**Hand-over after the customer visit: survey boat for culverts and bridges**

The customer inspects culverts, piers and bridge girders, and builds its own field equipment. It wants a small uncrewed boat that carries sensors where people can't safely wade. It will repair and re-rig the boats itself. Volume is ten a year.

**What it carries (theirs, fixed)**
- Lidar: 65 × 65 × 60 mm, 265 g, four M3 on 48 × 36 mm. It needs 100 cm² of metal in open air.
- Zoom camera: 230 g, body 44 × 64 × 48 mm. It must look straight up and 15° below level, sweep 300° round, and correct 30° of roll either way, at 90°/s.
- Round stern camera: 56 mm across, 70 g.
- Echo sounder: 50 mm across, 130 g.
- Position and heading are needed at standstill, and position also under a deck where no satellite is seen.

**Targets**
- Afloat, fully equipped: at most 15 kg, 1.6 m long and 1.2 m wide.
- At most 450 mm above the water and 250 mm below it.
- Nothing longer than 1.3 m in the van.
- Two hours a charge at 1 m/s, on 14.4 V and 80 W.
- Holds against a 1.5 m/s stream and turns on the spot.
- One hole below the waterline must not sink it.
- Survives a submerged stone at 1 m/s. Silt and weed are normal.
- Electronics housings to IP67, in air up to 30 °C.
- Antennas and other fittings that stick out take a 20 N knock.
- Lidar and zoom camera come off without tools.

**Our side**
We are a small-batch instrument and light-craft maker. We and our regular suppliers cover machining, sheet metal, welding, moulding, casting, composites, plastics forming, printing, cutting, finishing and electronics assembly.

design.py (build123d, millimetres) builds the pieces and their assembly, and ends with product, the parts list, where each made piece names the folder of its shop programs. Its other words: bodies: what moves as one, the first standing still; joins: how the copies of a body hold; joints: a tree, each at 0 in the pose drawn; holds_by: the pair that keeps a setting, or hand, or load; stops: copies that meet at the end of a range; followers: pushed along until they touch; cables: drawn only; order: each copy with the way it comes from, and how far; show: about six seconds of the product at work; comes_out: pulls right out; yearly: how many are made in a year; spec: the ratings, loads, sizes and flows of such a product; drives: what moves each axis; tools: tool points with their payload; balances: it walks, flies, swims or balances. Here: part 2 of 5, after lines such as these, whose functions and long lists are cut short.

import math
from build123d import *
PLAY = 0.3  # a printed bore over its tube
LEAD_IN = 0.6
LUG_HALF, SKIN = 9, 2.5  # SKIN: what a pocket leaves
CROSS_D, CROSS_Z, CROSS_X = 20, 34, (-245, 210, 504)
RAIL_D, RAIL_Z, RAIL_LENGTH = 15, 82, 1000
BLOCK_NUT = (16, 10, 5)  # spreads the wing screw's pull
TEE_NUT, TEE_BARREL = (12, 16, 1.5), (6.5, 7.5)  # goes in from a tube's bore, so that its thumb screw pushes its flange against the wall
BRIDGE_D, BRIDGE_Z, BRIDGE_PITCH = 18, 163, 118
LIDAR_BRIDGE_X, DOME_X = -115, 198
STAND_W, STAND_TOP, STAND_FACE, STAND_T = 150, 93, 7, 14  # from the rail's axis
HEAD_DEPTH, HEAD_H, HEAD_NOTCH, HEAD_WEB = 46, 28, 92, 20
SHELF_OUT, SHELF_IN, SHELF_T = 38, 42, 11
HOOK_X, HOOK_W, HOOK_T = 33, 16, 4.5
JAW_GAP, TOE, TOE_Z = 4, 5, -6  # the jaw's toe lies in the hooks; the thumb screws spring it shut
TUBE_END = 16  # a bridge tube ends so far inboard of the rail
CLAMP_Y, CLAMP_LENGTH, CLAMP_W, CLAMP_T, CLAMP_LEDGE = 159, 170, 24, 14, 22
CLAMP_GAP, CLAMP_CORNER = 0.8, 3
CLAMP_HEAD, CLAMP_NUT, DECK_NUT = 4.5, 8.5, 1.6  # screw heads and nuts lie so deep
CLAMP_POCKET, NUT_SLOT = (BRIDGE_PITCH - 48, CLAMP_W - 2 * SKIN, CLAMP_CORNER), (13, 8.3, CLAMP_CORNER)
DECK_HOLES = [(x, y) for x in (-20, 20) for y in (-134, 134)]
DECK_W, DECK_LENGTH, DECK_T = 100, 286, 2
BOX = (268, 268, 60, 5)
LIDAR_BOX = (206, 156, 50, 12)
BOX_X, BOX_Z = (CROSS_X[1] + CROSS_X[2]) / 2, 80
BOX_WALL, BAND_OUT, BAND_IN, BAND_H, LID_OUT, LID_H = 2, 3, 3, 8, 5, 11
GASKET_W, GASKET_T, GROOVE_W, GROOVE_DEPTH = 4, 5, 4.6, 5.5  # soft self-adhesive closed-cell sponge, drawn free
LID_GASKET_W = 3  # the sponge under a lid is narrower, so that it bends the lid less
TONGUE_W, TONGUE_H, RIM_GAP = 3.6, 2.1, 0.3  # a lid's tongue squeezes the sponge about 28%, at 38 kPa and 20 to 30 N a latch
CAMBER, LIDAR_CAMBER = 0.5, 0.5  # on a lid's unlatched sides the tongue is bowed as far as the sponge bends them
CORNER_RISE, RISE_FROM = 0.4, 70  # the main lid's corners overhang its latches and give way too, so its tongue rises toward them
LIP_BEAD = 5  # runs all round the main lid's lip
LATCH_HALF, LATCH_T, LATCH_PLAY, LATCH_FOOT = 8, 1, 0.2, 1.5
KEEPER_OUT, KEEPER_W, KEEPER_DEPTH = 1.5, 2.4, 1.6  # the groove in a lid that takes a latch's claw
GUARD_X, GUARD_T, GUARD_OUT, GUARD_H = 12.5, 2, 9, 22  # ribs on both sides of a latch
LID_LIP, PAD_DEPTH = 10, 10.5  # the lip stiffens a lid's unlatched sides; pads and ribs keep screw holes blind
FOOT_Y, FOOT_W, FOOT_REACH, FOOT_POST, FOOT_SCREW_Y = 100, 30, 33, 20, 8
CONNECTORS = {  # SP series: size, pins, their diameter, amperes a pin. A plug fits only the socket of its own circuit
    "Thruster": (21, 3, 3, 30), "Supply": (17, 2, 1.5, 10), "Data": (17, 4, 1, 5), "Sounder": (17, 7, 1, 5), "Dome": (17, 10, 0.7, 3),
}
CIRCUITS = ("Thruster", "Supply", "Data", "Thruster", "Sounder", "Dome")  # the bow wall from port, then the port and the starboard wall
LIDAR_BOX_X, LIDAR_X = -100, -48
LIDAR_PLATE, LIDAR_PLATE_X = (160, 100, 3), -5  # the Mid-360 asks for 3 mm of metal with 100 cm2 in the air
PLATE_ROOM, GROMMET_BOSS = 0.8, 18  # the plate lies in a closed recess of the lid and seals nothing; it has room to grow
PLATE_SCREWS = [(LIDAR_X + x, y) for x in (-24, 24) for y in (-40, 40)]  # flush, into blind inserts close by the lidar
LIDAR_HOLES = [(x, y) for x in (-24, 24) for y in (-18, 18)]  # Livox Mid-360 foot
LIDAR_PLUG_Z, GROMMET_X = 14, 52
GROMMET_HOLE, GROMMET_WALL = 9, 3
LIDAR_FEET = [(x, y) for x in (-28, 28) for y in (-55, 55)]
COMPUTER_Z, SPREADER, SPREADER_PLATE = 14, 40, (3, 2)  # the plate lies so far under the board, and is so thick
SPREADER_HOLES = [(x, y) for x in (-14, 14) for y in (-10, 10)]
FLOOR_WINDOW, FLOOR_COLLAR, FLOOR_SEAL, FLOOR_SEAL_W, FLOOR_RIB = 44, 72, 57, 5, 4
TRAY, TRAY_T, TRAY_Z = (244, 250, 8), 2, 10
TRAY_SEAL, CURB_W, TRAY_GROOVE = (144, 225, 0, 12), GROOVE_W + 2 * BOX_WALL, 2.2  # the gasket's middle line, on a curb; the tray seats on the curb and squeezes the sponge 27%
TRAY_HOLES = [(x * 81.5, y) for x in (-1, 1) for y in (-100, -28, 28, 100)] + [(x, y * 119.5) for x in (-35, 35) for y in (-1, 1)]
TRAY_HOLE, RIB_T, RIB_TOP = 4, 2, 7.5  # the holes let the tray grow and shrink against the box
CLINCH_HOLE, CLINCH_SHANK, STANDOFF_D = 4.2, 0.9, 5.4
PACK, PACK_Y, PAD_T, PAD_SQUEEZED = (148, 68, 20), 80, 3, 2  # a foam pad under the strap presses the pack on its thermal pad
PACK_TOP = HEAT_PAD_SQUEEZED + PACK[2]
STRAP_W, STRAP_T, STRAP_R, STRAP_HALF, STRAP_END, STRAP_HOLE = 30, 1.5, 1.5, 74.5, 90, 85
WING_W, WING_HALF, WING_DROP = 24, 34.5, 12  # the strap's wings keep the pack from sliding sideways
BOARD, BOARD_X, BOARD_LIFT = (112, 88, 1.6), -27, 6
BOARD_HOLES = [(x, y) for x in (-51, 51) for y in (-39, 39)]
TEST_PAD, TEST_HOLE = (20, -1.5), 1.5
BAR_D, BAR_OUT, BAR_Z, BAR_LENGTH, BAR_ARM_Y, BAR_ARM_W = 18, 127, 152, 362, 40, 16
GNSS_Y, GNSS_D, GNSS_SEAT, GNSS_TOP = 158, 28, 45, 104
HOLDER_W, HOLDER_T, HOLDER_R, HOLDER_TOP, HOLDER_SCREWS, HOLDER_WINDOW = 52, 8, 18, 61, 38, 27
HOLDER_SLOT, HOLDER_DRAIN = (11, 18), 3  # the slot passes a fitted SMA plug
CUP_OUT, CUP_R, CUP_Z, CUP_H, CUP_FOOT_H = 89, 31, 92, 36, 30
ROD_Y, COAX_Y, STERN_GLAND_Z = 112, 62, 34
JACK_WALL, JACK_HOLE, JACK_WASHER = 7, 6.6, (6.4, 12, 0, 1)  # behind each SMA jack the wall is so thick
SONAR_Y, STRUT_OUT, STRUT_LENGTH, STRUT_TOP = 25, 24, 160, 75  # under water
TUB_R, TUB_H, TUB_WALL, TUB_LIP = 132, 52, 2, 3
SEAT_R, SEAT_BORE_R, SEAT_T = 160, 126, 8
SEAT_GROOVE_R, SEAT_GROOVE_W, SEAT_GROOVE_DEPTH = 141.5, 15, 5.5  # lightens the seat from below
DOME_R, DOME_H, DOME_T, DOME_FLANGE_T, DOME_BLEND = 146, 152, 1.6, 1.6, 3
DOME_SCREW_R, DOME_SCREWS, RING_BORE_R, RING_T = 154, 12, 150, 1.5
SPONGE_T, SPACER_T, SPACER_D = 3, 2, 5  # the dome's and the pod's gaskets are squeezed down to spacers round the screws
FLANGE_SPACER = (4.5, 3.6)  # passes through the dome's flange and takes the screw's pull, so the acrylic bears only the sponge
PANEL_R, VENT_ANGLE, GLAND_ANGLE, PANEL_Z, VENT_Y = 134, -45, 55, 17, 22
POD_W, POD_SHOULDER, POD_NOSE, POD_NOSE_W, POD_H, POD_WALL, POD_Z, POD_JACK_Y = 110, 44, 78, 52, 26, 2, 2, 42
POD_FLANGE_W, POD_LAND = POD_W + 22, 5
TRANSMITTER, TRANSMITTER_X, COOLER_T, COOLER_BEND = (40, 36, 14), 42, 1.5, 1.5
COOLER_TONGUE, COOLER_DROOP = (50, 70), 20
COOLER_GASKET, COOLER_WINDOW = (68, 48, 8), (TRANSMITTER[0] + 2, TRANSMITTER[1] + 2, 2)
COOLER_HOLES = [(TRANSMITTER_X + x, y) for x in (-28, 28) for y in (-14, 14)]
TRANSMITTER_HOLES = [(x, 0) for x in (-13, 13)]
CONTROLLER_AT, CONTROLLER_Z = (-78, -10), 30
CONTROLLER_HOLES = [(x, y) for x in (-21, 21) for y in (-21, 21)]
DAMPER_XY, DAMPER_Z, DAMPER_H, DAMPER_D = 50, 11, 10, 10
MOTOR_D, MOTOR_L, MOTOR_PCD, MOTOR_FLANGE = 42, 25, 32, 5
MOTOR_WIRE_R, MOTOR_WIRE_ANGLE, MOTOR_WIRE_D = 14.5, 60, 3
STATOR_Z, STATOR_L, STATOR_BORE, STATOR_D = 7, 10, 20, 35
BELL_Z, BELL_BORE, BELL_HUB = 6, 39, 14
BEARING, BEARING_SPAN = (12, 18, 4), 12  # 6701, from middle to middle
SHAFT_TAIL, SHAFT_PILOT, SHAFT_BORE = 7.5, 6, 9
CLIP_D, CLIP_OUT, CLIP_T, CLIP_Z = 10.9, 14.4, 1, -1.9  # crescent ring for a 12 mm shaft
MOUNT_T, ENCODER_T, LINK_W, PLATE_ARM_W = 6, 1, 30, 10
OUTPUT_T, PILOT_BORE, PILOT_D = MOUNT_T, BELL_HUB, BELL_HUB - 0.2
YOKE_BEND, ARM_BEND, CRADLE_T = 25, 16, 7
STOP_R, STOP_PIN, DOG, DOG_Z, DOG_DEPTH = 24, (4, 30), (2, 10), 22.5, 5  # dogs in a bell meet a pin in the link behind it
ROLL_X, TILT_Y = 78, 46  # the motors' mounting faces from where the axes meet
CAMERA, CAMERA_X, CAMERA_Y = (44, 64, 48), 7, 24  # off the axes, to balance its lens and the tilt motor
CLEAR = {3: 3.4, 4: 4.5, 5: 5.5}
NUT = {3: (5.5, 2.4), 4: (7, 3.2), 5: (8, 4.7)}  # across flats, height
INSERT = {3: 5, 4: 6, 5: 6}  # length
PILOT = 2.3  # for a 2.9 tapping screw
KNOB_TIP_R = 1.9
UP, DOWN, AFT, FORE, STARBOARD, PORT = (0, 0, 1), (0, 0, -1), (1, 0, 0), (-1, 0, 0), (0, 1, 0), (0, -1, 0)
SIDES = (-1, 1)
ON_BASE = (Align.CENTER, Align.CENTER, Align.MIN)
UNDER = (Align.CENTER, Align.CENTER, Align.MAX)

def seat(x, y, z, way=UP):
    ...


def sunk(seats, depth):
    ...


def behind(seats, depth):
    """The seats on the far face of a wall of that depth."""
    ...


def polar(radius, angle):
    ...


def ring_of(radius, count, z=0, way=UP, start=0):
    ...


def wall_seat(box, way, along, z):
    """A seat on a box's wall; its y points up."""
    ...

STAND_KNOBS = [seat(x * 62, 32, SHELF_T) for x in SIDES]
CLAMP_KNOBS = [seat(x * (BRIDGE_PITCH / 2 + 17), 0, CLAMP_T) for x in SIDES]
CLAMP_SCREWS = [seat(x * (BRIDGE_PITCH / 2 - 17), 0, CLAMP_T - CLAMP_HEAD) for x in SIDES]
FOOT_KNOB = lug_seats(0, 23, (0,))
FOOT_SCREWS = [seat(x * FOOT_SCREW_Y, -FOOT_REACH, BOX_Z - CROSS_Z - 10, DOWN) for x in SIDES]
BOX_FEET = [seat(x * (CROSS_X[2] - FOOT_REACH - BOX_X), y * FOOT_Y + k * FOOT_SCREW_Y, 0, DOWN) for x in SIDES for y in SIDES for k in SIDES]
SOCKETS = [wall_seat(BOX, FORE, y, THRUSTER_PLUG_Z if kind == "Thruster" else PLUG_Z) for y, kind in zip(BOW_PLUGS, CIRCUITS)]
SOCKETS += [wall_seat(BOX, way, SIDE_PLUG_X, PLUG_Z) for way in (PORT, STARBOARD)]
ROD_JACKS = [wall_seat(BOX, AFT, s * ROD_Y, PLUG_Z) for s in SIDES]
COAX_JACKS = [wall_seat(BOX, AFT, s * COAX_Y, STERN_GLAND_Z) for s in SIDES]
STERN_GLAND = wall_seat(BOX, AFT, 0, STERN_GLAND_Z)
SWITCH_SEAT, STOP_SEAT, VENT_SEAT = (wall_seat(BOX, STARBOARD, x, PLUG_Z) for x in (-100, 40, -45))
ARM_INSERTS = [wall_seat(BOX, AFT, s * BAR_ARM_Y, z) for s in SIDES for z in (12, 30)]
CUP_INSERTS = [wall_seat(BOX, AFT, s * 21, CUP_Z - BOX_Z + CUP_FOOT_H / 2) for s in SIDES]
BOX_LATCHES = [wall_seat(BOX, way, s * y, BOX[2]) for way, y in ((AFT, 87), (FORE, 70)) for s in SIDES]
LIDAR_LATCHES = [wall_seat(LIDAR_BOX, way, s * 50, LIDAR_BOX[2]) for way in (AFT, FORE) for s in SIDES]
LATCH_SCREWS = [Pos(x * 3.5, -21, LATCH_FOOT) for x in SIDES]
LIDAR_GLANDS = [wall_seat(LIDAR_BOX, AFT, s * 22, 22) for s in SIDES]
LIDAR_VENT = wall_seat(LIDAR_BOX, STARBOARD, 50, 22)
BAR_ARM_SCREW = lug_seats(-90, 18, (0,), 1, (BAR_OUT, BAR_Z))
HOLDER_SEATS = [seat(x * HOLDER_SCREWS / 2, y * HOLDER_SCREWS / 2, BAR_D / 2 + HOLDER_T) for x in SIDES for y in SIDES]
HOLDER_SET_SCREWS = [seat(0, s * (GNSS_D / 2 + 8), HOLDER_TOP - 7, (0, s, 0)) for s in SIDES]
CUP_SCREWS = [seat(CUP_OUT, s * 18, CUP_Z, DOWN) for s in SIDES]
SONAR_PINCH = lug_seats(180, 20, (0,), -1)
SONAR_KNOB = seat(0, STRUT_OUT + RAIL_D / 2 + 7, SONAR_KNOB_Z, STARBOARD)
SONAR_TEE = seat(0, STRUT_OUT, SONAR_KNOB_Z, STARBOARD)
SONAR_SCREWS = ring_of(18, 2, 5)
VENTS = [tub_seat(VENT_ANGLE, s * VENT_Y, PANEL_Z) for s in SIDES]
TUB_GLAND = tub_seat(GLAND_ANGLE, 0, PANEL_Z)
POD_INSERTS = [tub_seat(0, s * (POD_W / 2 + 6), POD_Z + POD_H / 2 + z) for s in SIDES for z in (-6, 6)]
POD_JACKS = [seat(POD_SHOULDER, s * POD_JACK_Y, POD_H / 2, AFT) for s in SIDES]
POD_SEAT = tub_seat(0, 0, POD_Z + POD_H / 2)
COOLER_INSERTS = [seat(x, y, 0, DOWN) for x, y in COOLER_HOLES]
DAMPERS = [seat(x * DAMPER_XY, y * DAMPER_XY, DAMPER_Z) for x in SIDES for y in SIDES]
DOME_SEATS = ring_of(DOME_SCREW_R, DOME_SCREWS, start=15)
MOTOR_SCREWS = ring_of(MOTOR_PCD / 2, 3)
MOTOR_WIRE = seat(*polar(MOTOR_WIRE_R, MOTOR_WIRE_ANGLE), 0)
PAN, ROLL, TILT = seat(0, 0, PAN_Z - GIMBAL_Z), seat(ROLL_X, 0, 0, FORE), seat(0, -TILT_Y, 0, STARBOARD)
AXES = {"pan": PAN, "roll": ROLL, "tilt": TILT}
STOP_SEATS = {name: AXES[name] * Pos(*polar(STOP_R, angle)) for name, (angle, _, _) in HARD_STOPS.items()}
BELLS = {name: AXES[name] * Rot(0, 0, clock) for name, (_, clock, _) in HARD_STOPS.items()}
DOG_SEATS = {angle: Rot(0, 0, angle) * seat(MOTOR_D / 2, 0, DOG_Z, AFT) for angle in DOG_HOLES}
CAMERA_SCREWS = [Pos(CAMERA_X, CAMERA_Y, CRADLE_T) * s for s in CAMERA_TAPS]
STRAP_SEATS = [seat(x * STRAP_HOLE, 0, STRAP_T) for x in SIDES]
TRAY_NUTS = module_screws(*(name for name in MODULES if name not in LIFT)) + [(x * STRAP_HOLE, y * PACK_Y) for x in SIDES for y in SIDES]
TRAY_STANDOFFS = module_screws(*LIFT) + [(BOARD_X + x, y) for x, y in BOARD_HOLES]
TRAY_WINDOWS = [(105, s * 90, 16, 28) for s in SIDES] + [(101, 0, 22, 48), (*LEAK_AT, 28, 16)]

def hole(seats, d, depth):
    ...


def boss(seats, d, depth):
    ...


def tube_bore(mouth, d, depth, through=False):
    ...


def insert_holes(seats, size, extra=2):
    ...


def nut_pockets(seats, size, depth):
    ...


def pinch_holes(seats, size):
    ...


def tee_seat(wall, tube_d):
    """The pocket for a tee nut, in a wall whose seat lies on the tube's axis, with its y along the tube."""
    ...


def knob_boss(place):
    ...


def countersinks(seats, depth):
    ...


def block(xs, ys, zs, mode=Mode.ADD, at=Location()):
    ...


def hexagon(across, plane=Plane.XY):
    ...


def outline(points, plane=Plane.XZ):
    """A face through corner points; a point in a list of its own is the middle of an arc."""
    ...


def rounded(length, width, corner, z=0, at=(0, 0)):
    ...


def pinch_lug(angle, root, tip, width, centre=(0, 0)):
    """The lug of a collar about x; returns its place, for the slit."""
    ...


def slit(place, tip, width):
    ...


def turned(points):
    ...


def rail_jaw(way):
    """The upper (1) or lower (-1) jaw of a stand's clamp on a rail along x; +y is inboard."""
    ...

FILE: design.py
def make_stand():
    half, back, head, neck = STAND_W / 2, STAND_FACE + STAND_T, STAND_FACE + HEAD_DEPTH, STAND_TOP - HEAD_H
    with BuildPart() as part:
        extrude(outline([(STAND_FACE, SHELF_T - 1), (back, SHELF_T - 1), (back, neck), (head, neck), (head, STAND_TOP), (STAND_FACE + 1, STAND_TOP), (STAND_FACE, STAND_TOP - 1)],
                        Plane.YZ), half, both=True)
        rail_jaw(1)
        extrude(rounded(HEAD_NOTCH, HEAD_DEPTH, 4, STAND_TOP, (0, STAND_FACE + HEAD_WEB + HEAD_DEPTH / 2)), -HEAD_H, mode=Mode.SUBTRACT)
        for x in SIDES:  # the plate and the middle of the head are hollow from inboard
            block((x * 1.2, x * (HEAD_NOTCH / 2 - SKIN)), (STAND_FACE + SKIN, STAND_FACE + HEAD_WEB - SKIN), (SHELF_T, STAND_TOP - SKIN), Mode.SUBTRACT)
            block((x * HEAD_NOTCH / 2, x * (half - 4)), (STAND_FACE + SKIN, back), (SHELF_T, neck), Mode.SUBTRACT)
            block((x * HEAD_NOTCH / 2, x * (half - 4)), (STAND_FACE + SKIN, TUBE_END - SKIN + 0.5), (neck, STAND_TOP - SKIN), Mode.SUBTRACT)
            tube_bore(seat(x * BRIDGE_PITCH / 2, head, BRIDGE_Z - RAIL_Z, STARBOARD), BRIDGE_D, head - TUBE_END)
        extrude(rounded(STAND_W - 10, SHELF_OUT - 12, 3, SHELF_T, (0, -SHELF_OUT / 2 - 2)), -1, mode=Mode.SUBTRACT)
        inside, outside, lip, tip = -SHELF_OUT - PLAY, -SHELF_OUT - PLAY - HOOK_T, TOE_Z - 0.1, TOE - SHELF_OUT - PLAY
        hook = [(2 - SHELF_OUT, JAW_GAP / 2), (2 - SHELF_OUT, SHELF_T - 2), (outside + 2, SHELF_T - 2), (outside, SHELF_T - 4), (outside, lip - HOOK_T), (tip, lip - HOOK_T),
                (tip, lip), (inside, lip), (inside, JAW_GAP / 2)]
        for x in SIDES:
            extrude(outline(hook, Plane.YZ.offset(x * HOOK_X)), HOOK_W / 2, both=True)
        tube_bore(seat(half, 0, 0, AFT), RAIL_D, STAND_W, through=True)
    return part.part


def make_stand_jaw():
    with BuildPart() as part:
        rail_jaw(-1)
        block((-STAND_W, STAND_W), (-SHELF_OUT, TOE - SHELF_OUT), (-SHELF_T, TOE_Z), Mode.SUBTRACT)
        tube_bore(seat(STAND_W / 2, 0, 0, AFT), RAIL_D, STAND_W, through=True)
        insert_holes(behind(STAND_KNOBS, 2 * SHELF_T), 5, 0.5)
    return part.part


def half_clamp(ledge):
    """Half of a clamp over both tubes of a bridge; +y is inboard."""
    with BuildPart() as part:
        extrude(rounded(CLAMP_LENGTH, CLAMP_W + ledge, CLAMP_CORNER, CLAMP_GAP / 2, (0, ledge / 2)), CLAMP_T - CLAMP_GAP / 2)
        chamfer(part.edges().group_by(Axis.Z)[-1], LEAD_IN)
        extrude(rounded(*CLAMP_POCKET), CLAMP_T - SKIN, mode=Mode.SUBTRACT)
        hole([seat(x * BRIDGE_PITCH / 2, -CLAMP_W / 2, 0, PORT) for x in SIDES], BRIDGE_D + PLAY, CLAMP_W)
        hole(CLAMP_KNOBS, CLEAR[5], CLAMP_T)
    return part.part


def make_bridge_plate():
    with BuildPart() as part:
        add(half_clamp(CLAMP_LEDGE))
        for x0, x1 in ((-CLAMP_LENGTH, -26), (-14, 14), (26, CLAMP_LENGTH)):
            block((x0, x1), (CLAMP_W / 2, CLAMP_W / 2 + CLAMP_LEDGE), (0, CLAMP_T - 3), Mode.SUBTRACT)
        payload = [seat(x, CLAMP_Y + y, CLAMP_T) for x, y in DECK_HOLES if y < 0]
        hole(payload, CLEAR[4], CLAMP_T)
        nut_pockets(behind(payload, CLAMP_T - CLAMP_GAP / 2), 4, DECK_NUT)
        hole(CLAMP_SCREWS, CLEAR[4], CLAMP_T)
        hole(sunk(CLAMP_SCREWS, -CLAMP_HEAD), 7.6, CLAMP_HEAD)
        nut_pockets(CLAMP_KNOBS, 5, CLAMP_NUT)
    return part.part


JAW_TAPS = sunk(CLAMP_SCREWS, -CLAMP_HEAD)


def make_bridge_jaw():
    with BuildPart() as part:
        add(half_clamp(0))
        hole(JAW_TAPS, 4, CLAMP_T)
        for s in CLAMP_KNOBS:
            extrude(s * rounded(*NUT_SLOT), -CLAMP_NUT, mode=Mode.SUBTRACT)
    return part.part


DECK_CUTS = DECK_HOLES + [(x + LIDAR_BOX_X - LIDAR_BRIDGE_X, y) for x, y in LIDAR_FEET]


def make_deck():
    with BuildPart() as part:
        extrude(rounded(DECK_W, DECK_LENGTH, 8), DECK_T)
        hole([seat(x, y, DECK_T) for x, y in DECK_CUTS], CLEAR[4], DECK_T)
        hole([seat(x + LIDAR_BOX_X - LIDAR_BRIDGE_X, y, DECK_T) for x, y in SPREADER_HOLES], CLEAR[3], DECK_T)
    return part.part


# ---------------------------------------------------------------- boxes
def grown(box, by, z):
    """The outline of a box's wall, moved outward."""
    return rounded(box[0] + 2 * by, box[1] + 2 * by, max(box[3] + by, 1), z)


GASKET_LINE = (BAND_OUT - BOX_WALL - BAND_IN) / 2


def guard_ribs(latch, profile):
    for x in SIDES:
        extrude(latch * outline(profile, Plane.YZ.offset(x * GUARD_X)), GUARD_T / 2, both=True)


def box_shell(box, latches):
    """An open box with a band round its rim, the gasket's groove, and pads and guard ribs for the latches."""
    rim, band = box[2], box[2] - BAND_H
    extrude(grown(box, 0, 0), rim)
    loft([grown(box, 0, band - BAND_OUT), grown(box, BAND_OUT, band), grown(box, BAND_OUT, rim)], ruled=True)
    loft([grown(box, -BOX_WALL, BOX_WALL), grown(box, -BOX_WALL, band - BAND_IN), grown(box, -BOX_WALL - BAND_IN, band + 1),
          grown(box, -BOX_WALL - BAND_IN, rim)], ruled=True, mode=Mode.SUBTRACT)
    for latch in latches:
        guard_ribs(latch, [(0, -1), (0, GUARD_OUT), (-GUARD_H, GUARD_OUT), (-GUARD_H - GUARD_OUT - 1, -1)])
        wall_pad(latch * Pos(0, LATCH_SCREWS[0].position.Y, 0), 15)
        hole(sunk([latch * s for s in LATCH_SCREWS], LATCH_FOOT), PILOT, PAD_DEPTH - BOX_WALL)
    extrude(grown(box, GASKET_LINE + GROOVE_W / 2, rim) - grown(box, GASKET_LINE - GROOVE_W / 2, rim), -GROOVE_DEPTH, mode=Mode.SUBTRACT)


def wall_pad(place, width):
    """A pad inside a wall that keeps a screw hole blind; its underside slopes."""
    extrude(place * outline([(4, -1), (4, -PAD_DEPTH), (-4, -PAD_DEPTH), (-3 - PAD_DEPTH, -1)], Plane.YZ), width / 2, both=True)


def tray_seal(width, z):
    """A band round the window in the main box's floor."""
    return grown(TRAY_SEAL, width / 2, z) - grown(TRAY_SEAL, -width / 2, z)


def make_main_box():
    with BuildPart() as part:
        box_shell(BOX, BOX_LATCHES)
        boss(behind(BOX_FEET, 9), 11, 8)
        band, top = -BOX_WALL - BAND_IN, BOX[2] - LID_LIP - 1.5

        def rib(depth, y0, y1):
            profile = [(1, -1.5), (1, -depth), (top - depth - band, -depth), (top, band), (BOX[2] - BAND_H + 1, band), (BOX[2] - BAND_H + 1, -1.5)]
            extrude(wall_seat(BOX, AFT, (y0 + y1) / 2, 0) * outline(profile, Plane.YZ), abs(y1 - y0) / 2, both=True)

        for place in ARM_INSERTS[::2] + CUP_INSERTS:  # ribs from floor to band carry the stern fittings; those of the rod antennas run into the corners
            rib(PAD_DEPTH, place.position.Y - 5, place.position.Y + 5)
        for s in SIDES:
            rib(JACK_WALL, s * (COAX_Y - 7), s * (COAX_Y + 7))
            rib(JACK_WALL, s * (ROD_Y - 12), s * (BOX[1] / 2 - BOX_WALL + 0.2))
        posts, inside = [seat(x, y, TRAY_Z) for x, y in TRAY_HOLES], BOX[0] / 2 - 1
        extrude(grown(TRAY_SEAL, CURB_W / 2, 1), TRAY_Z - 1)
        boss(posts, 9, TRAY_Z - 1)
        for x, y in TRAY_HOLES:  # a rib ties each post to a wall; a gap in it lets water reach the leak sensor
            way, along, start = ((math.copysign(1, x), 0, 0), y, abs(x)) if abs(y) < TRAY_SEAL[1] / 2 else ((0, math.copysign(1, y), 0), x, abs(y))
            wall = wall_seat(BOX, way, along, 0)
            block((-RIB_T / 2, RIB_T / 2), (1, RIB_TOP), (start - inside - 1, -1), at=wall)
            block((-RIB_T, RIB_T), (BOX_WALL, BOX_WALL + 2), (-BOX_WALL - 5, -BOX_WALL - 2), Mode.SUBTRACT, wall)
        extrude(grown(TRAY_SEAL, -CURB_W / 2, 0), TRAY_Z, mode=Mode.SUBTRACT)
        extrude(tray_seal(GROOVE_W, TRAY_Z), TRAY_GROOVE, dir=DOWN, mode=Mode.SUBTRACT)
        insert_holes(BOX_FEET, 4, 1)
        insert_holes(posts, 3)
        insert_holes(ARM_INSERTS + CUP_INSERTS, 3, 1.5)
        hole(ROD_JACKS + COAX_JACKS, JACK_HOLE, JACK_WALL)  # SMA jacks
        for place, kind in zip(SOCKETS, CIRCUITS):
            hole([place], CONNECTORS[kind][0] + PLAY, BOX_WALL)  # SP17 and SP21 sockets
        for seats, d in (([STERN_GLAND, VENT_SEAT], 12.3), ([SWITCH_SEAT, STOP_SEAT], 16.3)):
            hole(seats, d, BOX_WALL)  # M12 gland and vent, 16 mm switches
    return part.part


def floor_seal(width):
    """The band round the window in the lidar box's floor."""
    return rounded(FLOOR_SEAL + width, FLOOR_SEAL + width, 6 + width / 2) - rounded(FLOOR_SEAL - width, FLOOR_SEAL - width, 6 - width / 2)


def make_lidar_box():
    feet = [seat(x, y, 0, DOWN) for x, y in LIDAR_FEET]
    with BuildPart() as part:
        box_shell(LIDAR_BOX, LIDAR_LATCHES)
        boss(behind(feet, 9), 11, 8)
        extrude(rounded(FLOOR_COLLAR, FLOOR_COLLAR, 12), SPACER_T + BOX_WALL)
        for x, y in LIDAR_FEET[::2]:  # ribs from foot to foot press the collar on its gasket
            block((x - FLOOR_RIB / 2, x + FLOOR_RIB / 2), (y, -y), (1, 8))
        extrude(floor_seal(FLOOR_SEAL_W + 2 * PLAY), SPACER_T, dir=UP, mode=Mode.SUBTRACT)
        extrude(rounded(FLOOR_WINDOW, FLOOR_WINDOW, 1), COMPUTER_Z, mode=Mode.SUBTRACT)
        insert_holes(feet, 4, 1)
        hole(LIDAR_GLANDS + [LIDAR_VENT], 12.3, BOX_WALL)
    return part.part


def make_floor_gasket():
    with BuildPart() as part:
        extrude(floor_seal(FLOOR_SEAL_W), SPONGE_T, dir=UP)
    return part.part


LIP_OUT = -BOX_WALL - BAND_IN - PLAY


def tongue(box):
    return grown(box, GASKET_LINE + TONGUE_W / 2, RIM_GAP) - grown(box, GASKET_LINE - TONGUE_W / 2, RIM_GAP)


def lid_shell(box, latches):
    """A lid over a box's rim at z = 0, with a tongue that presses the gasket, a lip that enters the box, and a keeper for each latch."""
    loft([grown(box, LID_OUT, RIM_GAP), grown(box, LID_OUT, LID_H - 1), grown(box, LID_OUT - 1, LID_H)], ruled=True)
    loft([grown(box, LIP_OUT - LEAD_IN, -LID_LIP), grown(box, LIP_OUT, LEAD_IN - LID_LIP), grown(box, LIP_OUT, RIM_GAP)], ruled=True)
    loft([grown(box, LIP_OUT - 2, -LID_LIP), grown(box, LIP_OUT - 2, 1.5), grown(box, 0, LID_H - BOX_WALL)], ruled=True, mode=Mode.SUBTRACT)
    extrude(tongue(box), -RIM_GAP - TONGUE_H)
    for latch in (Pos(0, 0, -box[2]) * s for s in latches):
        guard_ribs(latch, [(RIM_GAP, 3), (RIM_GAP, GUARD_OUT), (LID_H - 4, GUARD_OUT), (LID_H, LID_OUT), (LID_H, 3)])
        block((-GUARD_X, GUARD_X), (3, LID_H - 1), (-5, 1), at=latch)
        block((1.5 - GUARD_X, GUARD_X - 1.5), (LID_H - KEEPER_DEPTH, LID_H), (KEEPER_OUT - KEEPER_W / 2, KEEPER_OUT + KEEPER_W / 2), Mode.SUBTRACT, latch)


def camber(box, ends, rise):
    """Bows the tongue on a lid's unlatched sides, from the height that it has at their ends."""
    straight = box[0] / 2 - box[3]
    bow = [(-straight, -1), (-straight, -ends), [(0, -ends - rise)], (straight, -ends), (straight, -1)]
    for s in SIDES:
        extrude(outline(bow, Plane.XZ.offset(s * (box[1] / 2 + GASKET_LINE))), TONGUE_W / 2, both=True)


def make_main_lid():
    straight, half, corner, lip = BOX[1] / 2 - BOX[3], BOX[1] / 2 + LID_OUT, TONGUE_H + CORNER_RISE, LIP_OUT - 1
    with BuildPart() as corners:
        extrude(tongue(BOX), -RIM_GAP - corner)
        relief = [(-straight, -corner), (-RISE_FROM, -TONGUE_H), (RISE_FROM, -TONGUE_H), (straight, -corner)]
        extrude(outline(relief, Plane.YZ), half, both=True, mode=Mode.SUBTRACT)
    with BuildPart() as bead:
        extrude(grown(BOX, lip, -LID_LIP), LIP_BEAD + 1)
        loft([grown(BOX, lip - LIP_BEAD, -LID_LIP), grown(BOX, lip - LIP_BEAD, 1 - LID_LIP), grown(BOX, lip - 1, LIP_BEAD - LID_LIP),
              grown(BOX, lip - 1, LIP_BEAD + 1 - LID_LIP)], ruled=True, mode=Mode.SUBTRACT)
    with BuildPart() as part:
        lid_shell(BOX, BOX_LATCHES)
        add([corners.part, bead.part])
        camber(BOX, corner, CAMBER)
        for turn in (0, 90):  # stiffening ribs
            for y in (-45, 45):
                block((-BOX[0] / 2, BOX[0] / 2), (y - 1, y + 1), (LID_H - BOX_WALL - 3, LID_H - 1), at=Rot(0, 0, turn))
    return part.part


def make_lidar_lid():
    length, width, thickness = LIDAR_PLATE
    floor, middle = LID_H - thickness, (LIDAR_PLATE_X, 0)
    with BuildPart() as part:
        lid_shell(LIDAR_BOX, LIDAR_LATCHES)
        camber(LIDAR_BOX, TONGUE_H, LIDAR_CAMBER)
        extrude(rounded(length + 6, width + 6, 9, floor - BOX_WALL, middle), BOX_WALL + thickness)
        for s in SIDES:  # ribs carry the recess
            x, y = LIDAR_PLATE_X + s * (length / 2 + 2), s * (width / 2 + 2)
            block((x - 1, x + 1), (-LIDAR_BOX[1] / 2, LIDAR_BOX[1] / 2), (floor - BOX_WALL, LID_H - 1))
            block((-LIDAR_BOX[0] / 2, LIDAR_BOX[0] / 2), (y - 1, y + 1), (floor - BOX_WALL, LID_H - 1))
        extrude(rounded(length + 2 * PLATE_ROOM, width + 2 * PLATE_ROOM, 6 + PLATE_ROOM, floor, middle), thickness, mode=Mode.SUBTRACT)
        screws, lead = [seat(x, y, floor) for x, y in PLATE_SCREWS], [seat(GROMMET_X, 0, LID_H)]
        boss(screws, 9, INSERT[3] + 4)
        insert_holes(screws, 3)
        boss(lead, GROMMET_BOSS, thickness + BOX_WALL)
        hole(lead, GROMMET_HOLE, GROMMET_WALL)
        hole(sunk(lead, GROMMET_WALL), GROMMET_BOSS - 2 * SKIN, BOX_WALL)
    return part.part


def gasket(box):
    with BuildPart() as part:
        extrude(grown(box, GASKET_LINE + LID_GASKET_W / 2, 0), GASKET_T)
        extrude(grown(box, GASKET_LINE - LID_GASKET_W / 2, 0), GASKET_T, mode=Mode.SUBTRACT)
    return part.part


def make_main_gasket():
    return gasket(BOX)


def make_lidar_gasket():
    return gasket(LIDAR_BOX)


LIDAR_PLATE_SINKS = [seat(LIDAR_X - LIDAR_PLATE_X + x, y, 0, DOWN) for x, y in LIDAR_HOLES]
LIDAR_PLATE_SINKS += [seat(x - LIDAR_PLATE_X, y, LIDAR_PLATE[2]) for x, y in PLATE_SCREWS]


def make_lidar_plate():
    """The lidar's heat spreader: screwed to the lidar from below, and to the lid from above."""
    length, width, thickness = LIDAR_PLATE
    with BuildPart() as part:
        extrude(rounded(length, width, 6), thickness)
        countersinks(LIDAR_PLATE_SINKS, thickness)
        hole([seat(GROMMET_X - LIDAR_PLATE_X, 0, thickness)], GROMMET_BOSS + 2 * PLATE_ROOM, thickness)
    return part.part


def make_box_foot():
    """Clamps a cross tube along x; its post, toward -y, carries the box."""
    top, ring, post = BOX_Z - CROSS_Z, CROSS_D / 2 + 5, FOOT_REACH - FOOT_POST / 2
    with BuildPart() as part:
        Cylinder(ring, FOOT_W, rotation=(0, 90, 0))
        extrude(outline([(0, ring), (-post + 12, ring), [(-post + 3.5, ring + 3.5)], (-post, ring + 12), (-post, top), (-post - FOOT_POST, top),
                         (-post - FOOT_POST, 6), [(-post - 14, -8)], (-post, 2 - ring), (0, -ring)], Plane.YZ), FOOT_W / 2, both=True)
        lug = pinch_lug(0, ring - 4, 32, FOOT_W)
        tube_bore(seat(FOOT_W / 2, 0, 0, AFT), CROSS_D, FOOT_W, through=True)
        slit(lug, 32, FOOT_W)
        pinch_holes(FOOT_KNOB, 5)
        hole(FOOT_SCREWS, CLEAR[4], 10)
        inside = (SKIN - FOOT_W / 2, FOOT_W / 2 - SKIN)  # the post is hollow from below, and its outer wall ends blunt
        block(inside, (-FOOT_REACH - 6.5, -FOOT_REACH + 6.5), (-ring, top - 10), Mode.SUBTRACT)
        block(inside, (-post - FOOT_POST, -FOOT_REACH), (-ring, -1), Mode.SUBTRACT)
    return part.part


def make_tray():
    with BuildPart() as part:
        extrude(rounded(*TRAY), TRAY_T)
        for x, y, length, width in TRAY_WINDOWS:
            extrude(rounded(length, width, 6, 0, (x, y)), TRAY_T, mode=Mode.SUBTRACT)
        for places, d in ((TRAY_HOLES, TRAY_HOLE), (TRAY_NUTS, CLINCH_HOLE), (TRAY_STANDOFFS, STANDOFF_D)):
            hole([seat(x, y, TRAY_T) for x, y in places], d, TRAY_T)
    return part.part


def make_tray_gasket():
    with BuildPart() as part:
        extrude(tray_seal(GASKET_W, 0), SPONGE_T, dir=UP)
    return part.part


STRAP_H = PACK_TOP + PAD_SQUEEZED


def make_battery_strap():
    with BuildPart() as part:
        with BuildSketch(Plane.XZ):
            with BuildLine():
                leg, low, high = STRAP_HALF + STRAP_T / 2, STRAP_T / 2, STRAP_H + STRAP_T / 2
                FilletPolyline((-STRAP_END, low), (-leg, low), (-leg, high), (leg, high), (leg, low), (STRAP_END, low), radius=STRAP_R + STRAP_T / 2)
            trace(line_width=STRAP_T)
        extrude(amount=STRAP_W / 2, both=True)
        with BuildSketch(Plane.YZ):
            with BuildLine():
                wing, tip = WING_HALF + STRAP_T / 2, STRAP_H - WING_DROP
                FilletPolyline((-wing, tip), (-wing, high), (wing, high), (wing, tip), radius=STRAP_R + STRAP_T / 2)
            trace(line_width=STRAP_T)
        extrude(amount=WING_W / 2, both=True)
        hole(STRAP_SEATS, CLEAR[3], STRAP_T)
    return part.part


def make_battery_pad():
    with BuildPart() as part:
        extrude(rounded(PACK[0] - 6, STRAP_W, 3), PAD_T)
    return part.part


def make_power_board():
    with BuildPart() as part:
        Box(*BOARD, align=ON_BASE)
        hole([seat(x, y, BOARD[2]) for x, y in BOARD_HOLES], 3.2, BOARD[2])
        hole([seat(*TEST_PAD, BOARD[2])], TEST_HOLE, BOARD[2])
    return part.part


# ---------------------------------------------------------------- stern fittings and sonar
def make_antenna_arm():
    """From the box's wall at y = 0 to the antenna bar, which lies along x."""
    ring, foot = BAR_D / 2 + 4, BOX_Z + 6
    with BuildPart() as part:
        extrude(outline([(0, foot), (7, foot), (18, foot + 33), [(58, BAR_Z - 6)], (BAR_OUT, BAR_Z + 2), (BAR_OUT, BAR_Z + ring),
                         [(58, BAR_Z + 6)], (5, foot + 41), (0, foot + 41)], Plane.YZ), BAR_ARM_W / 2, both=True)
        boss([seat(BAR_ARM_W / 2, BAR_OUT, BAR_Z, AFT)], 2 * ring + 1, BAR_ARM_W)
        lug = pinch_lug(-90, ring - 4, 24, BAR_ARM_W, (BAR_OUT, BAR_Z))
        tube_bore(seat(BAR_ARM_W / 2, BAR_OUT, BAR_Z, AFT), BAR_D, BAR_ARM_W, through=True)
        slit(lug, 24, BAR_ARM_W)
        pinch_holes(BAR_ARM_SCREW, 4)
        screws = [seat(0, 5, BOX_Z + s.position.Z, STARBOARD) for s in ARM_INSERTS[:2]]
        hole(screws, CLEAR[3], 5)
        hole(sunk(screws, -20), 6, 20)
    return part.part


HOLDER_GAP = 1  # left between clamp and holder, so that the screws bear on the bar


def make_antenna_clamp():
    half, top = HOLDER_W / 2 - 3, BAR_D / 2 - HOLDER_GAP
    with BuildPart() as part:
        extrude(outline([(-half, top), (-half, -3), (-half + 10, -13), (half - 10, -13), (half, -3), (half, top)]), half, both=True)
        tube_bore(seat(0, half, PLAY / 2, STARBOARD), BAR_D, 2 * half, through=True)
        block((-(BAR_D + PLAY) / 2, (BAR_D + PLAY) / 2), (-half, half), (PLAY / 2, top), Mode.SUBTRACT)
        insert_holes(sunk(HOLDER_SEATS, HOLDER_T + HOLDER_GAP), 3, 3)
    return part.part

def make_antenna_holder():
    floor = BAR_D / 2 + HOLDER_T
    with BuildPart() as part:
        extrude(rounded(HOLDER_W, HOLDER_W, 3, BAR_D / 2), HOLDER_T)
        revolve(outline([(0, floor), (HOLDER_R + 4, floor), (HOLDER_R, floor + 14), (HOLDER_R, HOLDER_TOP), (0, HOLDER_TOP)]), Axis.Z)
        reach = HOLDER_SET_SCREWS[1].position.Y
        extrude(outline([(-reach, HOLDER_TOP - 2), (reach, HOLDER_TOP - 2), (reach, HOLDER_TOP - 12), (reach - 6, HOLDER_TOP - 18), (6 - reach, HOLDER_TOP - 18),
                         (-reach, HOLDER_TOP - 12)], Plane.YZ), 4.5, both=True)
        tube_bore(seat(0, 0, HOLDER_TOP), GNSS_D, HOLDER_TOP - GNSS_SEAT)
        ledge, room = GNSS_D / 2 - 3, GNSS_D / 2 + 1
        revolve(outline([(0, floor), (room, floor), (room, GNSS_SEAT - 7), (ledge, GNSS_SEAT - 2), (ledge, GNSS_SEAT), (0, GNSS_SEAT)]), Axis.Z, mode=Mode.SUBTRACT)
        with BuildSketch(Plane.YZ):
            with Locations((0, HOLDER_WINDOW)):
                SlotOverall(HOLDER_SLOT[1], HOLDER_SLOT[0], rotation=90)
        extrude(amount=-HOLDER_W / 2, mode=Mode.SUBTRACT)
        hole([seat(0, -HOLDER_W / 2, floor + HOLDER_DRAIN, PORT)], HOLDER_DRAIN, HOLDER_W / 2)
        hole(HOLDER_SEATS, CLEAR[3], HOLDER_T)
        insert_holes(HOLDER_SET_SCREWS, 3, 4)
    return part.part


def make_camera_bracket():
    """From the box's wall at x = 0 to the cup of the stern camera."""
    with BuildPart() as part:
        for s in SIDES:  # cheeks and gussets on both sides of the gland
            block((0, 5), (s * 10, s * 27), (CUP_Z, CUP_Z + CUP_FOOT_H))
            extrude(outline([(0, CUP_Z), (40, CUP_Z), (40, CUP_Z + 10), (5, CUP_Z + CUP_FOOT_H), (0, CUP_Z + CUP_FOOT_H)], Plane.XZ.offset(s * 13)), 3, both=True)
        block((0, CUP_OUT), (-14, 14), (CUP_Z, CUP_Z + 10))
        boss([seat(CUP_OUT, 0, CUP_Z + CUP_H)], 2 * CUP_R, CUP_H)
        tube_bore(seat(CUP_OUT, 0, CUP_Z + CUP_H), 2 * CUP_R - 6, CUP_H - 4)
        block((0, CUP_OUT), (-5, 5), (BOX_Z + STERN_GLAND_Z - 5, CUP_Z + CUP_H), Mode.SUBTRACT)
        hole(CUP_SCREWS + [seat(CUP_OUT, 0, CUP_Z, DOWN)], CLEAR[3], 4)  # the middle one drains
        hole([seat(5, s.position.Y, BOX_Z + s.position.Z, AFT) for s in CUP_INSERTS], CLEAR[3], 5)  # a ball-end key reaches these past the cup
    return part.part


def make_sonar_clamp():
    """Clamps a cross tube along x, and carries the upright strut toward +y."""
    ring, half, back = CROSS_D / 2 + 5, 13, SONAR_KNOB.position.Y
    with BuildPart() as part:
        Cylinder(ring, 2 * half, rotation=(0, 90, 0))
        extrude(outline([(0, -ring), (back, -ring), (back, 36), (STRUT_OUT - 12, 36), (STRUT_OUT - 12, ring + 6), (0, ring)], Plane.YZ), half, both=True)
        lug = pinch_lug(180, ring - 4, 27, 2 * half)
        tube_bore(seat(half, 0, 0, AFT), CROSS_D, 2 * half, through=True)
        slit(lug, 27, 2 * half)
        pinch_holes(SONAR_PINCH, 4)
        tube_bore(seat(0, STRUT_OUT, 36), RAIL_D, 36 + ring, through=True)
        knob_boss(SONAR_KNOB)
        tee_seat(SONAR_TEE, RAIL_D)
    return part.part


def make_sonar_holder():
    with BuildPart() as part:
        revolve(outline([(0, 0), (25, 0), (25, 5), (13, 5), (11, 9), (11, 30), (0, 30)]), Axis.Z)
        tube_bore(seat(0, 0, 30), RAIL_D, 25)
        hole(SONAR_SCREWS, CLEAR[3], 5)
        hole([seat(0, -18, 5)], 7, 5)
    return part.part


# ---------------------------------------------------------------- dome
def make_dome_tub():
    inside, lip = TUB_R - TUB_WALL, SEAT_BORE_R - 0.2
    panels, face, eaves = ((VENT_ANGLE, VENT_Y + 15), (GLAND_ANGLE, 15)), PANEL_R - TUB_WALL, PANEL_Z + 9
    posts = [seat(CONTROLLER_AT[0] + x, CONTROLLER_AT[1] + y, CONTROLLER_Z) for x, y in CONTROLLER_HOLES]
    feet = [seat(x, y, 0, DOWN) for x, y in DECK_HOLES]
    with BuildPart() as part:
        revolve(outline([(0, 0), (TUB_R, 0), (TUB_R, TUB_H), (lip, TUB_H), (lip, TUB_H + TUB_LIP), (0, TUB_H + TUB_LIP)]), Axis.Z)
        for angle, half in panels:
            block((TUB_R - 20, PANEL_R), (-half, half), (0, 2 * PANEL_Z), at=Rot(0, 0, angle))
        block((TUB_R - 30, PANEL_R), (-POD_W / 2 - 12, POD_W / 2 + 12), (0, POD_H + 2 * POD_Z))
        for angle in (-160, -140, -120, -66, 72, 120, 140, 160, 180):  # ribs
            block((TUB_R - 2, TUB_R + 4), (-2, 2), (0, TUB_H), at=Rot(0, 0, angle))
        boss(behind(feet, 28), 15, 28)
        revolve(outline([(0, TUB_WALL), (inside, TUB_WALL), (inside, TUB_H - 13), (lip - TUB_WALL, TUB_H - 2), (lip - TUB_WALL, TUB_H + TUB_LIP), (0, TUB_H + TUB_LIP)]), Axis.Z, mode=Mode.SUBTRACT)
        for angle, half in panels:
            extrude(Rot(0, 0, angle) * outline([(face - 12, TUB_WALL), (face, TUB_WALL), (face, eaves), (face - 12, eaves + 12)]), half - TUB_WALL, both=True, mode=Mode.SUBTRACT)
        pod_face, pod_eaves = PANEL_R - GROMMET_WALL, POD_Z + POD_H - 6
        extrude(outline([(pod_face - 7, TUB_WALL), (pod_face, TUB_WALL), (pod_face, pod_eaves), (pod_face - 7, pod_eaves + 7)]), 35, both=True, mode=Mode.SUBTRACT)
        boss(DAMPERS, 12, DAMPER_Z - 1)
        boss(posts, 7, CONTROLLER_Z - 1)
        insert_holes(feet, 4)
        insert_holes(DAMPERS + POD_INSERTS, 3)
        hole(posts, PILOT, 10)
        hole(VENTS + [TUB_GLAND], 12.3, TUB_WALL)
        hole([POD_SEAT], GROMMET_HOLE, GROMMET_WALL + 1)
    return part.part


def make_dome_seat():
    with BuildPart() as part:
        with BuildSketch():
            Circle(SEAT_R)
            Circle(SEAT_BORE_R, mode=Mode.SUBTRACT)
        extrude(amount=-SEAT_T)
        with BuildSketch(Plane.XY.offset(-SEAT_T)):
            Circle(SEAT_GROOVE_R + SEAT_GROOVE_W / 2)
            Circle(SEAT_GROOVE_R - SEAT_GROOVE_W / 2, mode=Mode.SUBTRACT)
        extrude(amount=SEAT_GROOVE_DEPTH, mode=Mode.SUBTRACT)
        hole(DOME_SEATS, 4, SEAT_T)
    return part.part


def flat_ring(bore_r, thickness, holes):
    with BuildPart() as part:
        with BuildSketch():
            Circle(SEAT_R)
            Circle(bore_r, mode=Mode.SUBTRACT)
        extrude(amount=thickness)
        hole(sunk(DOME_SEATS, -thickness), holes, thickness)
    return part.part


def make_dome_gasket():
    return flat_ring(DOME_R, SPONGE_T, FLANGE_SPACER[0] + 0.2)


def make_clamp_ring():
    return flat_ring(RING_BORE_R, RING_T, CLEAR[3])


DOME_DRAFT, DOME_HOLE = 3, 5.2


def dome_face(inward, flange_z):
    """One face of the dome, from its flange's rim to its crown: a blend, a drafted skirt and a sphere."""
    radius, centre, slope = DOME_R - 1 - inward, DOME_H - DOME_R + 1, math.tan(math.radians(DOME_DRAFT))
    start, middle = polar(radius, DOME_DRAFT), polar(radius, 45)
    foot = start[0] + (start[1] + centre - flange_z) * slope
    blend = DOME_BLEND + inward
    return [(SEAT_R, flange_z), (foot + blend, flange_z), [(foot + 0.28 * blend, flange_z + 0.28 * blend)], (foot - blend * slope, flange_z + blend),
            (start[0], start[1] + centre), [(middle[0], middle[1] + centre)], (0, radius + centre)]


def make_dome():
    with BuildPart() as part:
        revolve(outline(dome_face(0, DOME_FLANGE_T) + dome_face(DOME_T, 0)[::-1]), Axis.Z)
        hole(sunk(DOME_SEATS, -DOME_FLANGE_T), DOME_HOLE, DOME_FLANGE_T)
    return part.part


def pod_plan(inset, z):
    with BuildSketch(Plane.XY.offset(z)) as plan:
        Rectangle(POD_SHOULDER - inset, POD_W - 2 * inset, align=(Align.MIN, Align.CENTER))
        Rectangle(POD_NOSE - inset, POD_NOSE_W - 2 * inset, align=(Align.MIN, Align.CENTER))
        fillet(plan.vertices().group_by(Axis.X)[-1], 14 - inset)
        fillet(plan.vertices().filter_by(lambda v: v.X > 1 and abs(v.Y) > POD_JACK_Y), 4 - inset)
    return plan.sketch


POD_WINDOW = (POD_W - 2 * POD_LAND, POD_H - 2 * POD_LAND, 2)


def make_radio_pod():
    """Open toward the tub at x = 0, where a land all round bears on the gasket."""
    with BuildPart() as part:
        extrude(pod_plan(0, 0), POD_H)
        block((0, 5), (-POD_FLANGE_W / 2, POD_FLANGE_W / 2), (0, POD_H))
        extrude(pod_plan(POD_WALL, POD_WALL), POD_H - 2 * POD_WALL, mode=Mode.SUBTRACT)
        block((0, 3), (-POD_W / 2, POD_W / 2), (0, POD_H))
        extrude(seat(0, 0, POD_H / 2, AFT) * rounded(*POD_WINDOW), 3, mode=Mode.SUBTRACT)
        for s in SIDES:  # the shoulders are thick behind the antennas
            block((POD_SHOULDER - JACK_WALL, POD_SHOULDER - 1), (s * (POD_NOSE_W / 2 - POD_WALL), s * (POD_W / 2 - 1.5)), (1, POD_H - 1))
        boss(behind(COOLER_INSERTS, INSERT[3] + 3), 9, INSERT[3] + 2)
        insert_holes(COOLER_INSERTS, 3, 1)
        extrude(rounded(*COOLER_WINDOW, 0, (TRANSMITTER_X, 0)), POD_WALL, mode=Mode.SUBTRACT)
        hole([seat(5, s.position.Y, s.position.Z - POD_Z, AFT) for s in POD_INSERTS], CLEAR[3], 5)
        hole(POD_JACKS, JACK_HOLE, JACK_WALL)
    return part.part


def make_pod_gasket():
    with BuildPart() as part:
        extrude(rounded(POD_FLANGE_W, POD_H, 1), SPONGE_T)
        extrude(rounded(*POD_WINDOW), SPONGE_T, mode=Mode.SUBTRACT)
        hole([seat(s.position.Y, s.position.Z - POD_SEAT.position.Z, SPONGE_T) for s in POD_INSERTS], SPACER_D + 0.2, SPONGE_T)
    return part.part


COOLER_CUTS = COOLER_HOLES + [(TRANSMITTER_X + x, y) for x, y in TRANSMITTER_HOLES]


def make_pod_cooler():
    """The pod's plan, with the tongue bent down from x = 0."""
    length, width = COOLER_TONGUE
    along = Vector(polar(length, 180 + COOLER_DROOP))

    def bend(radius, share):
        return Vector(0, -COOLER_BEND) + Vector(polar(radius, 90 + share * COOLER_DROOP))

    outer, inner = COOLER_BEND + COOLER_T, COOLER_BEND
    with BuildPart() as part:
        extrude(pod_plan(0, 0), COOLER_T)
        extrude(outline([bend(outer, 0), [bend(outer, 0.5)], bend(outer, 1), bend(outer, 1) + along, bend(inner, 1) + along, bend(inner, 1), [bend(inner, 0.5)], bend(inner, 0)]),
                width / 2, both=True)
        hole([seat(x, y, COOLER_T) for x, y in COOLER_CUTS], CLEAR[3], COOLER_T)
    return part.part


def make_cooler_gasket():
    with BuildPart() as part:
        extrude(rounded(*COOLER_GASKET, 0, (TRANSMITTER_X, 0)), SPONGE_T)
        extrude(rounded(*COOLER_WINDOW, 0, (TRANSMITTER_X, 0)), SPONGE_T, mode=Mode.SUBTRACT)
        hole([seat(x, y, SPONGE_T) for x, y in COOLER_HOLES], SPACER_D + 0.2, SPONGE_T)
    return part.part


# ---------------------------------------------------------------- gimbal; the links are drawn about the point where the axes meet
TUBE_TOP, BELL_WEB, BEARING_TOP = STATOR_Z + STATOR_L, MOTOR_L - MOTOR_FLANGE, BEARING_SPAN + BEARING[2]
BASE_OUTSIDE = [(STATOR_BORE / 2 - 0.5, TUBE_TOP), (STATOR_BORE / 2 - 0.03, TUBE_TOP - 0.5), (STATOR_BORE / 2 - 0.03, STATOR_Z), (STATOR_BORE / 2 + 1.5, STATOR_Z),
                (STATOR_BORE / 2 + 1.5, MOTOR_FLANGE), (MOTOR_D / 2, MOTOR_FLANGE), (MOTOR_D / 2, 0)]
BASE_INSIDE = [(BEARING[1] / 2 + 0.3, 0), (BEARING[1] / 2, 0.3), (BEARING[1] / 2, BEARING_TOP), (BEARING[1] / 2 - 1, BEARING_TOP), (BEARING[1] / 2 - 1, TUBE_TOP)]
BELL_OUTSIDE = [(MOTOR_D / 2 - 0.5, MOTOR_L), (MOTOR_D / 2, MOTOR_L - 0.5), (MOTOR_D / 2, BELL_Z)]
BELL_INSIDE = [(BELL_BORE / 2 + 0.3, BELL_Z), (BELL_BORE / 2, BELL_Z + 0.3), (BELL_BORE / 2, TUBE_TOP), (BELL_BORE / 2 - 1, TUBE_TOP), (BELL_BORE / 2 - 1, BELL_WEB),
               (BELL_HUB / 2 + 0.3, BELL_WEB), (BELL_HUB / 2, BELL_WEB + 0.3), (BELL_HUB / 2, MOTOR_L)]
SHAFT_R, SHOULDER_R, HUB_FIT_R = BEARING[0] / 2 - 0.01, BEARING[0] / 2 + 0.9, BELL_HUB / 2 + 0.02  # the journal slides through both bearings by hand
SHAFT_JOURNAL = [(SHAFT_R - 0.3, -SHAFT_TAIL), (SHAFT_R, 0.3 - SHAFT_TAIL), (SHAFT_R, BEARING_TOP),
                 (SHOULDER_R, BEARING_TOP), (SHOULDER_R, BELL_WEB - 2), (BELL_HUB / 2 + 1, BELL_WEB - 2), (BELL_HUB / 2 + 1, BELL_WEB)]
SHAFT_HEAD = [(HUB_FIT_R, BELL_WEB), (HUB_FIT_R, MOTOR_L - 0.5), (PILOT_D / 2, MOTOR_L), (PILOT_D / 2, MOTOR_L + SHAFT_PILOT - 0.5), (PILOT_D / 2 - 0.3, MOTOR_L + SHAFT_PILOT)]
SHAFT_INSIDE = [(SHAFT_BORE / 2 + 0.3, MOTOR_L + SHAFT_PILOT), (SHAFT_BORE / 2, MOTOR_L + SHAFT_PILOT - 0.3), (SHAFT_BORE / 2, 0.3 - SHAFT_TAIL), (SHAFT_BORE / 2 + 0.3, -SHAFT_TAIL)]
CLIP_GROOVE = 1.1
RING_SPACER = (BEARING[1] - 2, BEARING[1] - 0.1, 0, BEARING_SPAN - BEARING[2])


def make_motor_base():
    with BuildPart() as part:
        revolve(outline(BASE_OUTSIDE + BASE_INSIDE), Axis.Z)
        hole(sunk(MOTOR_SCREWS, -MOTOR_FLANGE), 3, MOTOR_FLANGE)
        hole(sunk([MOTOR_WIRE], -MOTOR_FLANGE), MOTOR_WIRE_D, MOTOR_FLANGE)
    return part.part


def make_motor_bell():
    with BuildPart() as part:
        revolve(outline(BELL_OUTSIDE + BELL_INSIDE), Axis.Z)
        hole(sunk(MOTOR_SCREWS, -MOTOR_L), 3, MOTOR_FLANGE)
        hole(DOG_SEATS.values(), DOG[0], DOG_DEPTH + 1)
    return part.part


def make_motor_shaft():
    with BuildPart() as part:
        revolve(outline(SHAFT_JOURNAL + SHAFT_HEAD + SHAFT_INSIDE), Axis.Z)
        top = CLIP_Z + CLIP_GROOVE
        revolve(outline([(CLIP_D / 2, top), (BEARING[0], top), (BEARING[0], CLIP_Z), (CLIP_D / 2, CLIP_Z)]), Axis.Z, mode=Mode.SUBTRACT)
    return part.part


def make_bearing_spacer():
    return sleeve(*RING_SPACER)


def mount_holes(name):
    """Seats and sizes of the holes behind a motor's base; the middle one's rim shuts the bearings in."""
    return [(AXES[name], BEARING[1] - 1.5), *((AXES[name] * s, CLEAR[3]) for s in MOTOR_SCREWS + [MOTOR_WIRE])]


def output_face(name):
    return BELLS[name] * Pos(0, 0, MOTOR_L + OUTPUT_T)


def motor_mount(name):
    boss([AXES[name]], MOTOR_D, MOUNT_T)
    for place, d in mount_holes(name):
        hole([place], d, MOUNT_T)
    hole([STOP_SEATS[name]], STOP_PIN[0], MOUNT_T)


def motor_output(name):
    """The disc on a motor's bell, centred by the shaft."""
    face = output_face(name)
    boss([face], MOTOR_D, OUTPUT_T)
    hole([face], PILOT_BORE, OUTPUT_T)
    countersinks([face * s for s in MOTOR_SCREWS], OUTPUT_T)


def bent_strap(plane, u, v, radius):
    """A strap whose inner face runs from (0, v) to (u, v) and on to (u, 0), with a bend in that corner; u > 0 > v."""
    middle, outer = Vector(u - radius, v + radius), radius + MOUNT_T
    inner_arc, outer_arc = (tuple(middle + Vector(polar(r, -45)))[:2] for r in (radius, outer))
    extrude(outline([(0, v), (middle.X, v), [inner_arc], (u, middle.Y), (u, 0), (u + MOUNT_T, 0), (u + MOUNT_T, middle.Y), [outer_arc], (middle.X, v - MOUNT_T), (0, v - MOUNT_T)],
                    plane), LINK_W / 2, both=True)


YOKE_CORNER = (ROLL_X, PAN.position.Z + MOTOR_L + OUTPUT_T)
ARM_CORNER = (ROLL_X - MOTOR_L - OUTPUT_T, -TILT_Y)


def make_gimbal_plate():
    with BuildPart() as part:
        with BuildSketch(Plane(PAN)):
            for angle in (-45, 45):
                SlotCenterToCenter(2 * DAMPER_XY * math.sqrt(2), PLATE_ARM_W, rotation=angle)
        extrude(amount=-MOUNT_T)
        motor_mount("pan")
        hole([PAN * Pos(s.position.X, s.position.Y) for s in DAMPERS], CLEAR[3], MOUNT_T)
    return part.part


def make_pan_yoke():
    with BuildPart() as part:
        bent_strap(Plane.XZ, *YOKE_CORNER, YOKE_BEND)
        motor_output("pan")
        motor_mount("roll")
    return part.part


def make_roll_arm():
    with BuildPart() as part:
        bent_strap(Plane.XY, *ARM_CORNER, ARM_BEND)
        motor_output("roll")
        motor_mount("tilt")
    return part.part


def make_camera_cradle():
    side, tip, under = MOTOR_L - TILT_Y, CAMERA_SCREWS[1].position.Y + 6, CAMERA[2] / 2
    top, inner = under + CRADLE_T, side + OUTPUT_T
    with BuildPart() as part:
        extrude(outline([(side, 10), (side, top - 3), (side + 3, top), (tip, top), (tip, under), (inner + 7, under), (inner, under - 7), (inner, 10)], Plane.YZ), 16, both=True)
        motor_output("tilt")
        hole(CAMERA_SCREWS, CLEAR[3], CRADLE_T)
    return part.part


# ---------------------------------------------------------------- standard parts
def cap_screw(d, length):
    head, key = {3: (5.5, 2.5), 4: (7, 3)}[d]
    with BuildPart() as part:
        revolve(outline([(0, -length), (0.38 * d, -length), (d / 2, 0.12 * d - length), (d / 2, 0), (head / 2, 0), (head / 2, 0.9 * d), (0.45 * head, d), (0, d)]), Axis.Z)
        extrude(hexagon(key, Plane.XY.offset(d)), -0.55 * d, mode=Mode.SUBTRACT)
    return part.part


def button_screw(length):
    with BuildPart() as part:
        revolve(outline([(0, -length), (1.15, -length), (1.5, 0.36 - length), (1.5, 0), (2.85, 0), (2.85, 0.25), [(2.2, 1.1)], (1.2, 1.65), (0, 1.65)]), Axis.Z)
        extrude(hexagon(2, Plane.XY.offset(1.65)), -1, mode=Mode.SUBTRACT)
    return part.part


def countersunk_screw(length):
    with BuildPart() as part:
        revolve(outline([(0, -length), (1.2, -length), (1.5, 0.3 - length), (1.5, -1.86), (3.36, 0), (0, 0)]), Axis.Z)
        extrude(hexagon(2), -1.3, mode=Mode.SUBTRACT)
    return part.part


def set_screw(length):
    with BuildPart() as part:
        revolve(outline([(0, -length), (1.15, -length), (1.5, 0.36 - length), (1.5, 0), (0, 0)]), Axis.Z)
        extrude(hexagon(1.5), -1.5, mode=Mode.SUBTRACT)
    return part.part


def tapping_screw(length):
    with BuildPart() as part:
        revolve(outline([(0, -length), (0.3, -length), (1.45, 2.3 - length), (1.45, 0), (2.75, 0), (2.75, 1.4), (1.8, 2.4), (0, 2.4)]), Axis.Z)
        for turn in (0, 90):
            block((-1.4, 1.4), (-0.3, 0.3), (1.2, 2.4), Mode.SUBTRACT, Rot(0, 0, turn))
    return part.part


def nut(d, across, height):
    with BuildPart() as part:
        extrude(hexagon(across), height)
        hole([seat(0, 0, height)], d, height)
    return part.part


def lock_nut(d):
    across, height = NUT[d]
    with BuildPart() as part:
        add(nut(d, across, height))
        revolve(outline([(d / 2, height), (across / 2 - 0.2, height), (across / 2 - 0.2, d + 0.5), (across / 2 - 0.7, d + 1), (d / 2, d + 1)]), Axis.Z)
    return part.part


def block_nut():
    with BuildPart() as part:
        Box(*BLOCK_NUT, align=UNDER)
        hole([seat(0, 0, 0)], 5, BLOCK_NUT[2])
    return part.part


def clinch_nut():
    return turned([(1.5, -CLINCH_SHANK), (CLINCH_HOLE / 2, -CLINCH_SHANK), (CLINCH_HOLE / 2, 0), (3.15, 0), (3.15, 1.5), (1.5, 1.5)])


def blind_standoff():
    """Its closed end is flush with the far face of the sheet, at z = 0; the head and groove that clinch the sheet are left off"""
    with BuildPart() as part:
        Cylinder(STANDOFF_D / 2, TRAY_T + BOARD_LIFT, align=ON_BASE)
        hole([seat(0, 0, TRAY_T + BOARD_LIFT)], 3, 5.5)
    return part.part


def tee_nut():
    with BuildPart() as part:
        Box(*TEE_NUT, align=ON_BASE)
        Cylinder(TEE_BARREL[0] / 2, TEE_BARREL[1], align=ON_BASE)
        hole([seat(0, 0, TEE_BARREL[1])], 5, TEE_BARREL[1])
    return part.part


def sleeve(bore, d, low, high):
    return turned([(bore / 2, low), (d / 2, low), (d / 2, high), (bore / 2, high)])


def flutes(radius, count, d, low, high):
    hole(ring_of(radius, count, high), d, high - low)


def knob(length):
    with BuildPart() as part:
        revolve(outline([(0, -length), (KNOB_TIP_R, -length), (2.5, 0.6 - length), (2.5, 0), (9.5, 0), (9.5, 17), (8.5, 18), (0, 18)]), Axis.Z)
        flutes(10, 16, 1.8, 3, 18)
    return part.part


def small_knob(length):
    with BuildPart() as part:
        revolve(outline([(0, -length), (1.5, -length), (2, 0.5 - length), (2, 0), (7, 0), (7, 12), (6, 13), (0, 13)]), Axis.Z)
        flutes(7.4, 12, 1.6, 3, 13)
    return part.part


def wing_screw(length):
    with BuildPart() as part:
        revolve(outline([(0, -length), (1.9, -length), (2.5, 0.6 - length), (2.5, 0), (8, 0), (8, 10), (0, 10)]), Axis.Z)
        extrude(outline([(-8, 3), (8, 3), (23, 10), (25, 12), (25, 19), (23, 20), (-23, 20), (-25, 19), (-25, 12), (-23, 10)]), 8, both=True)
    return part.part
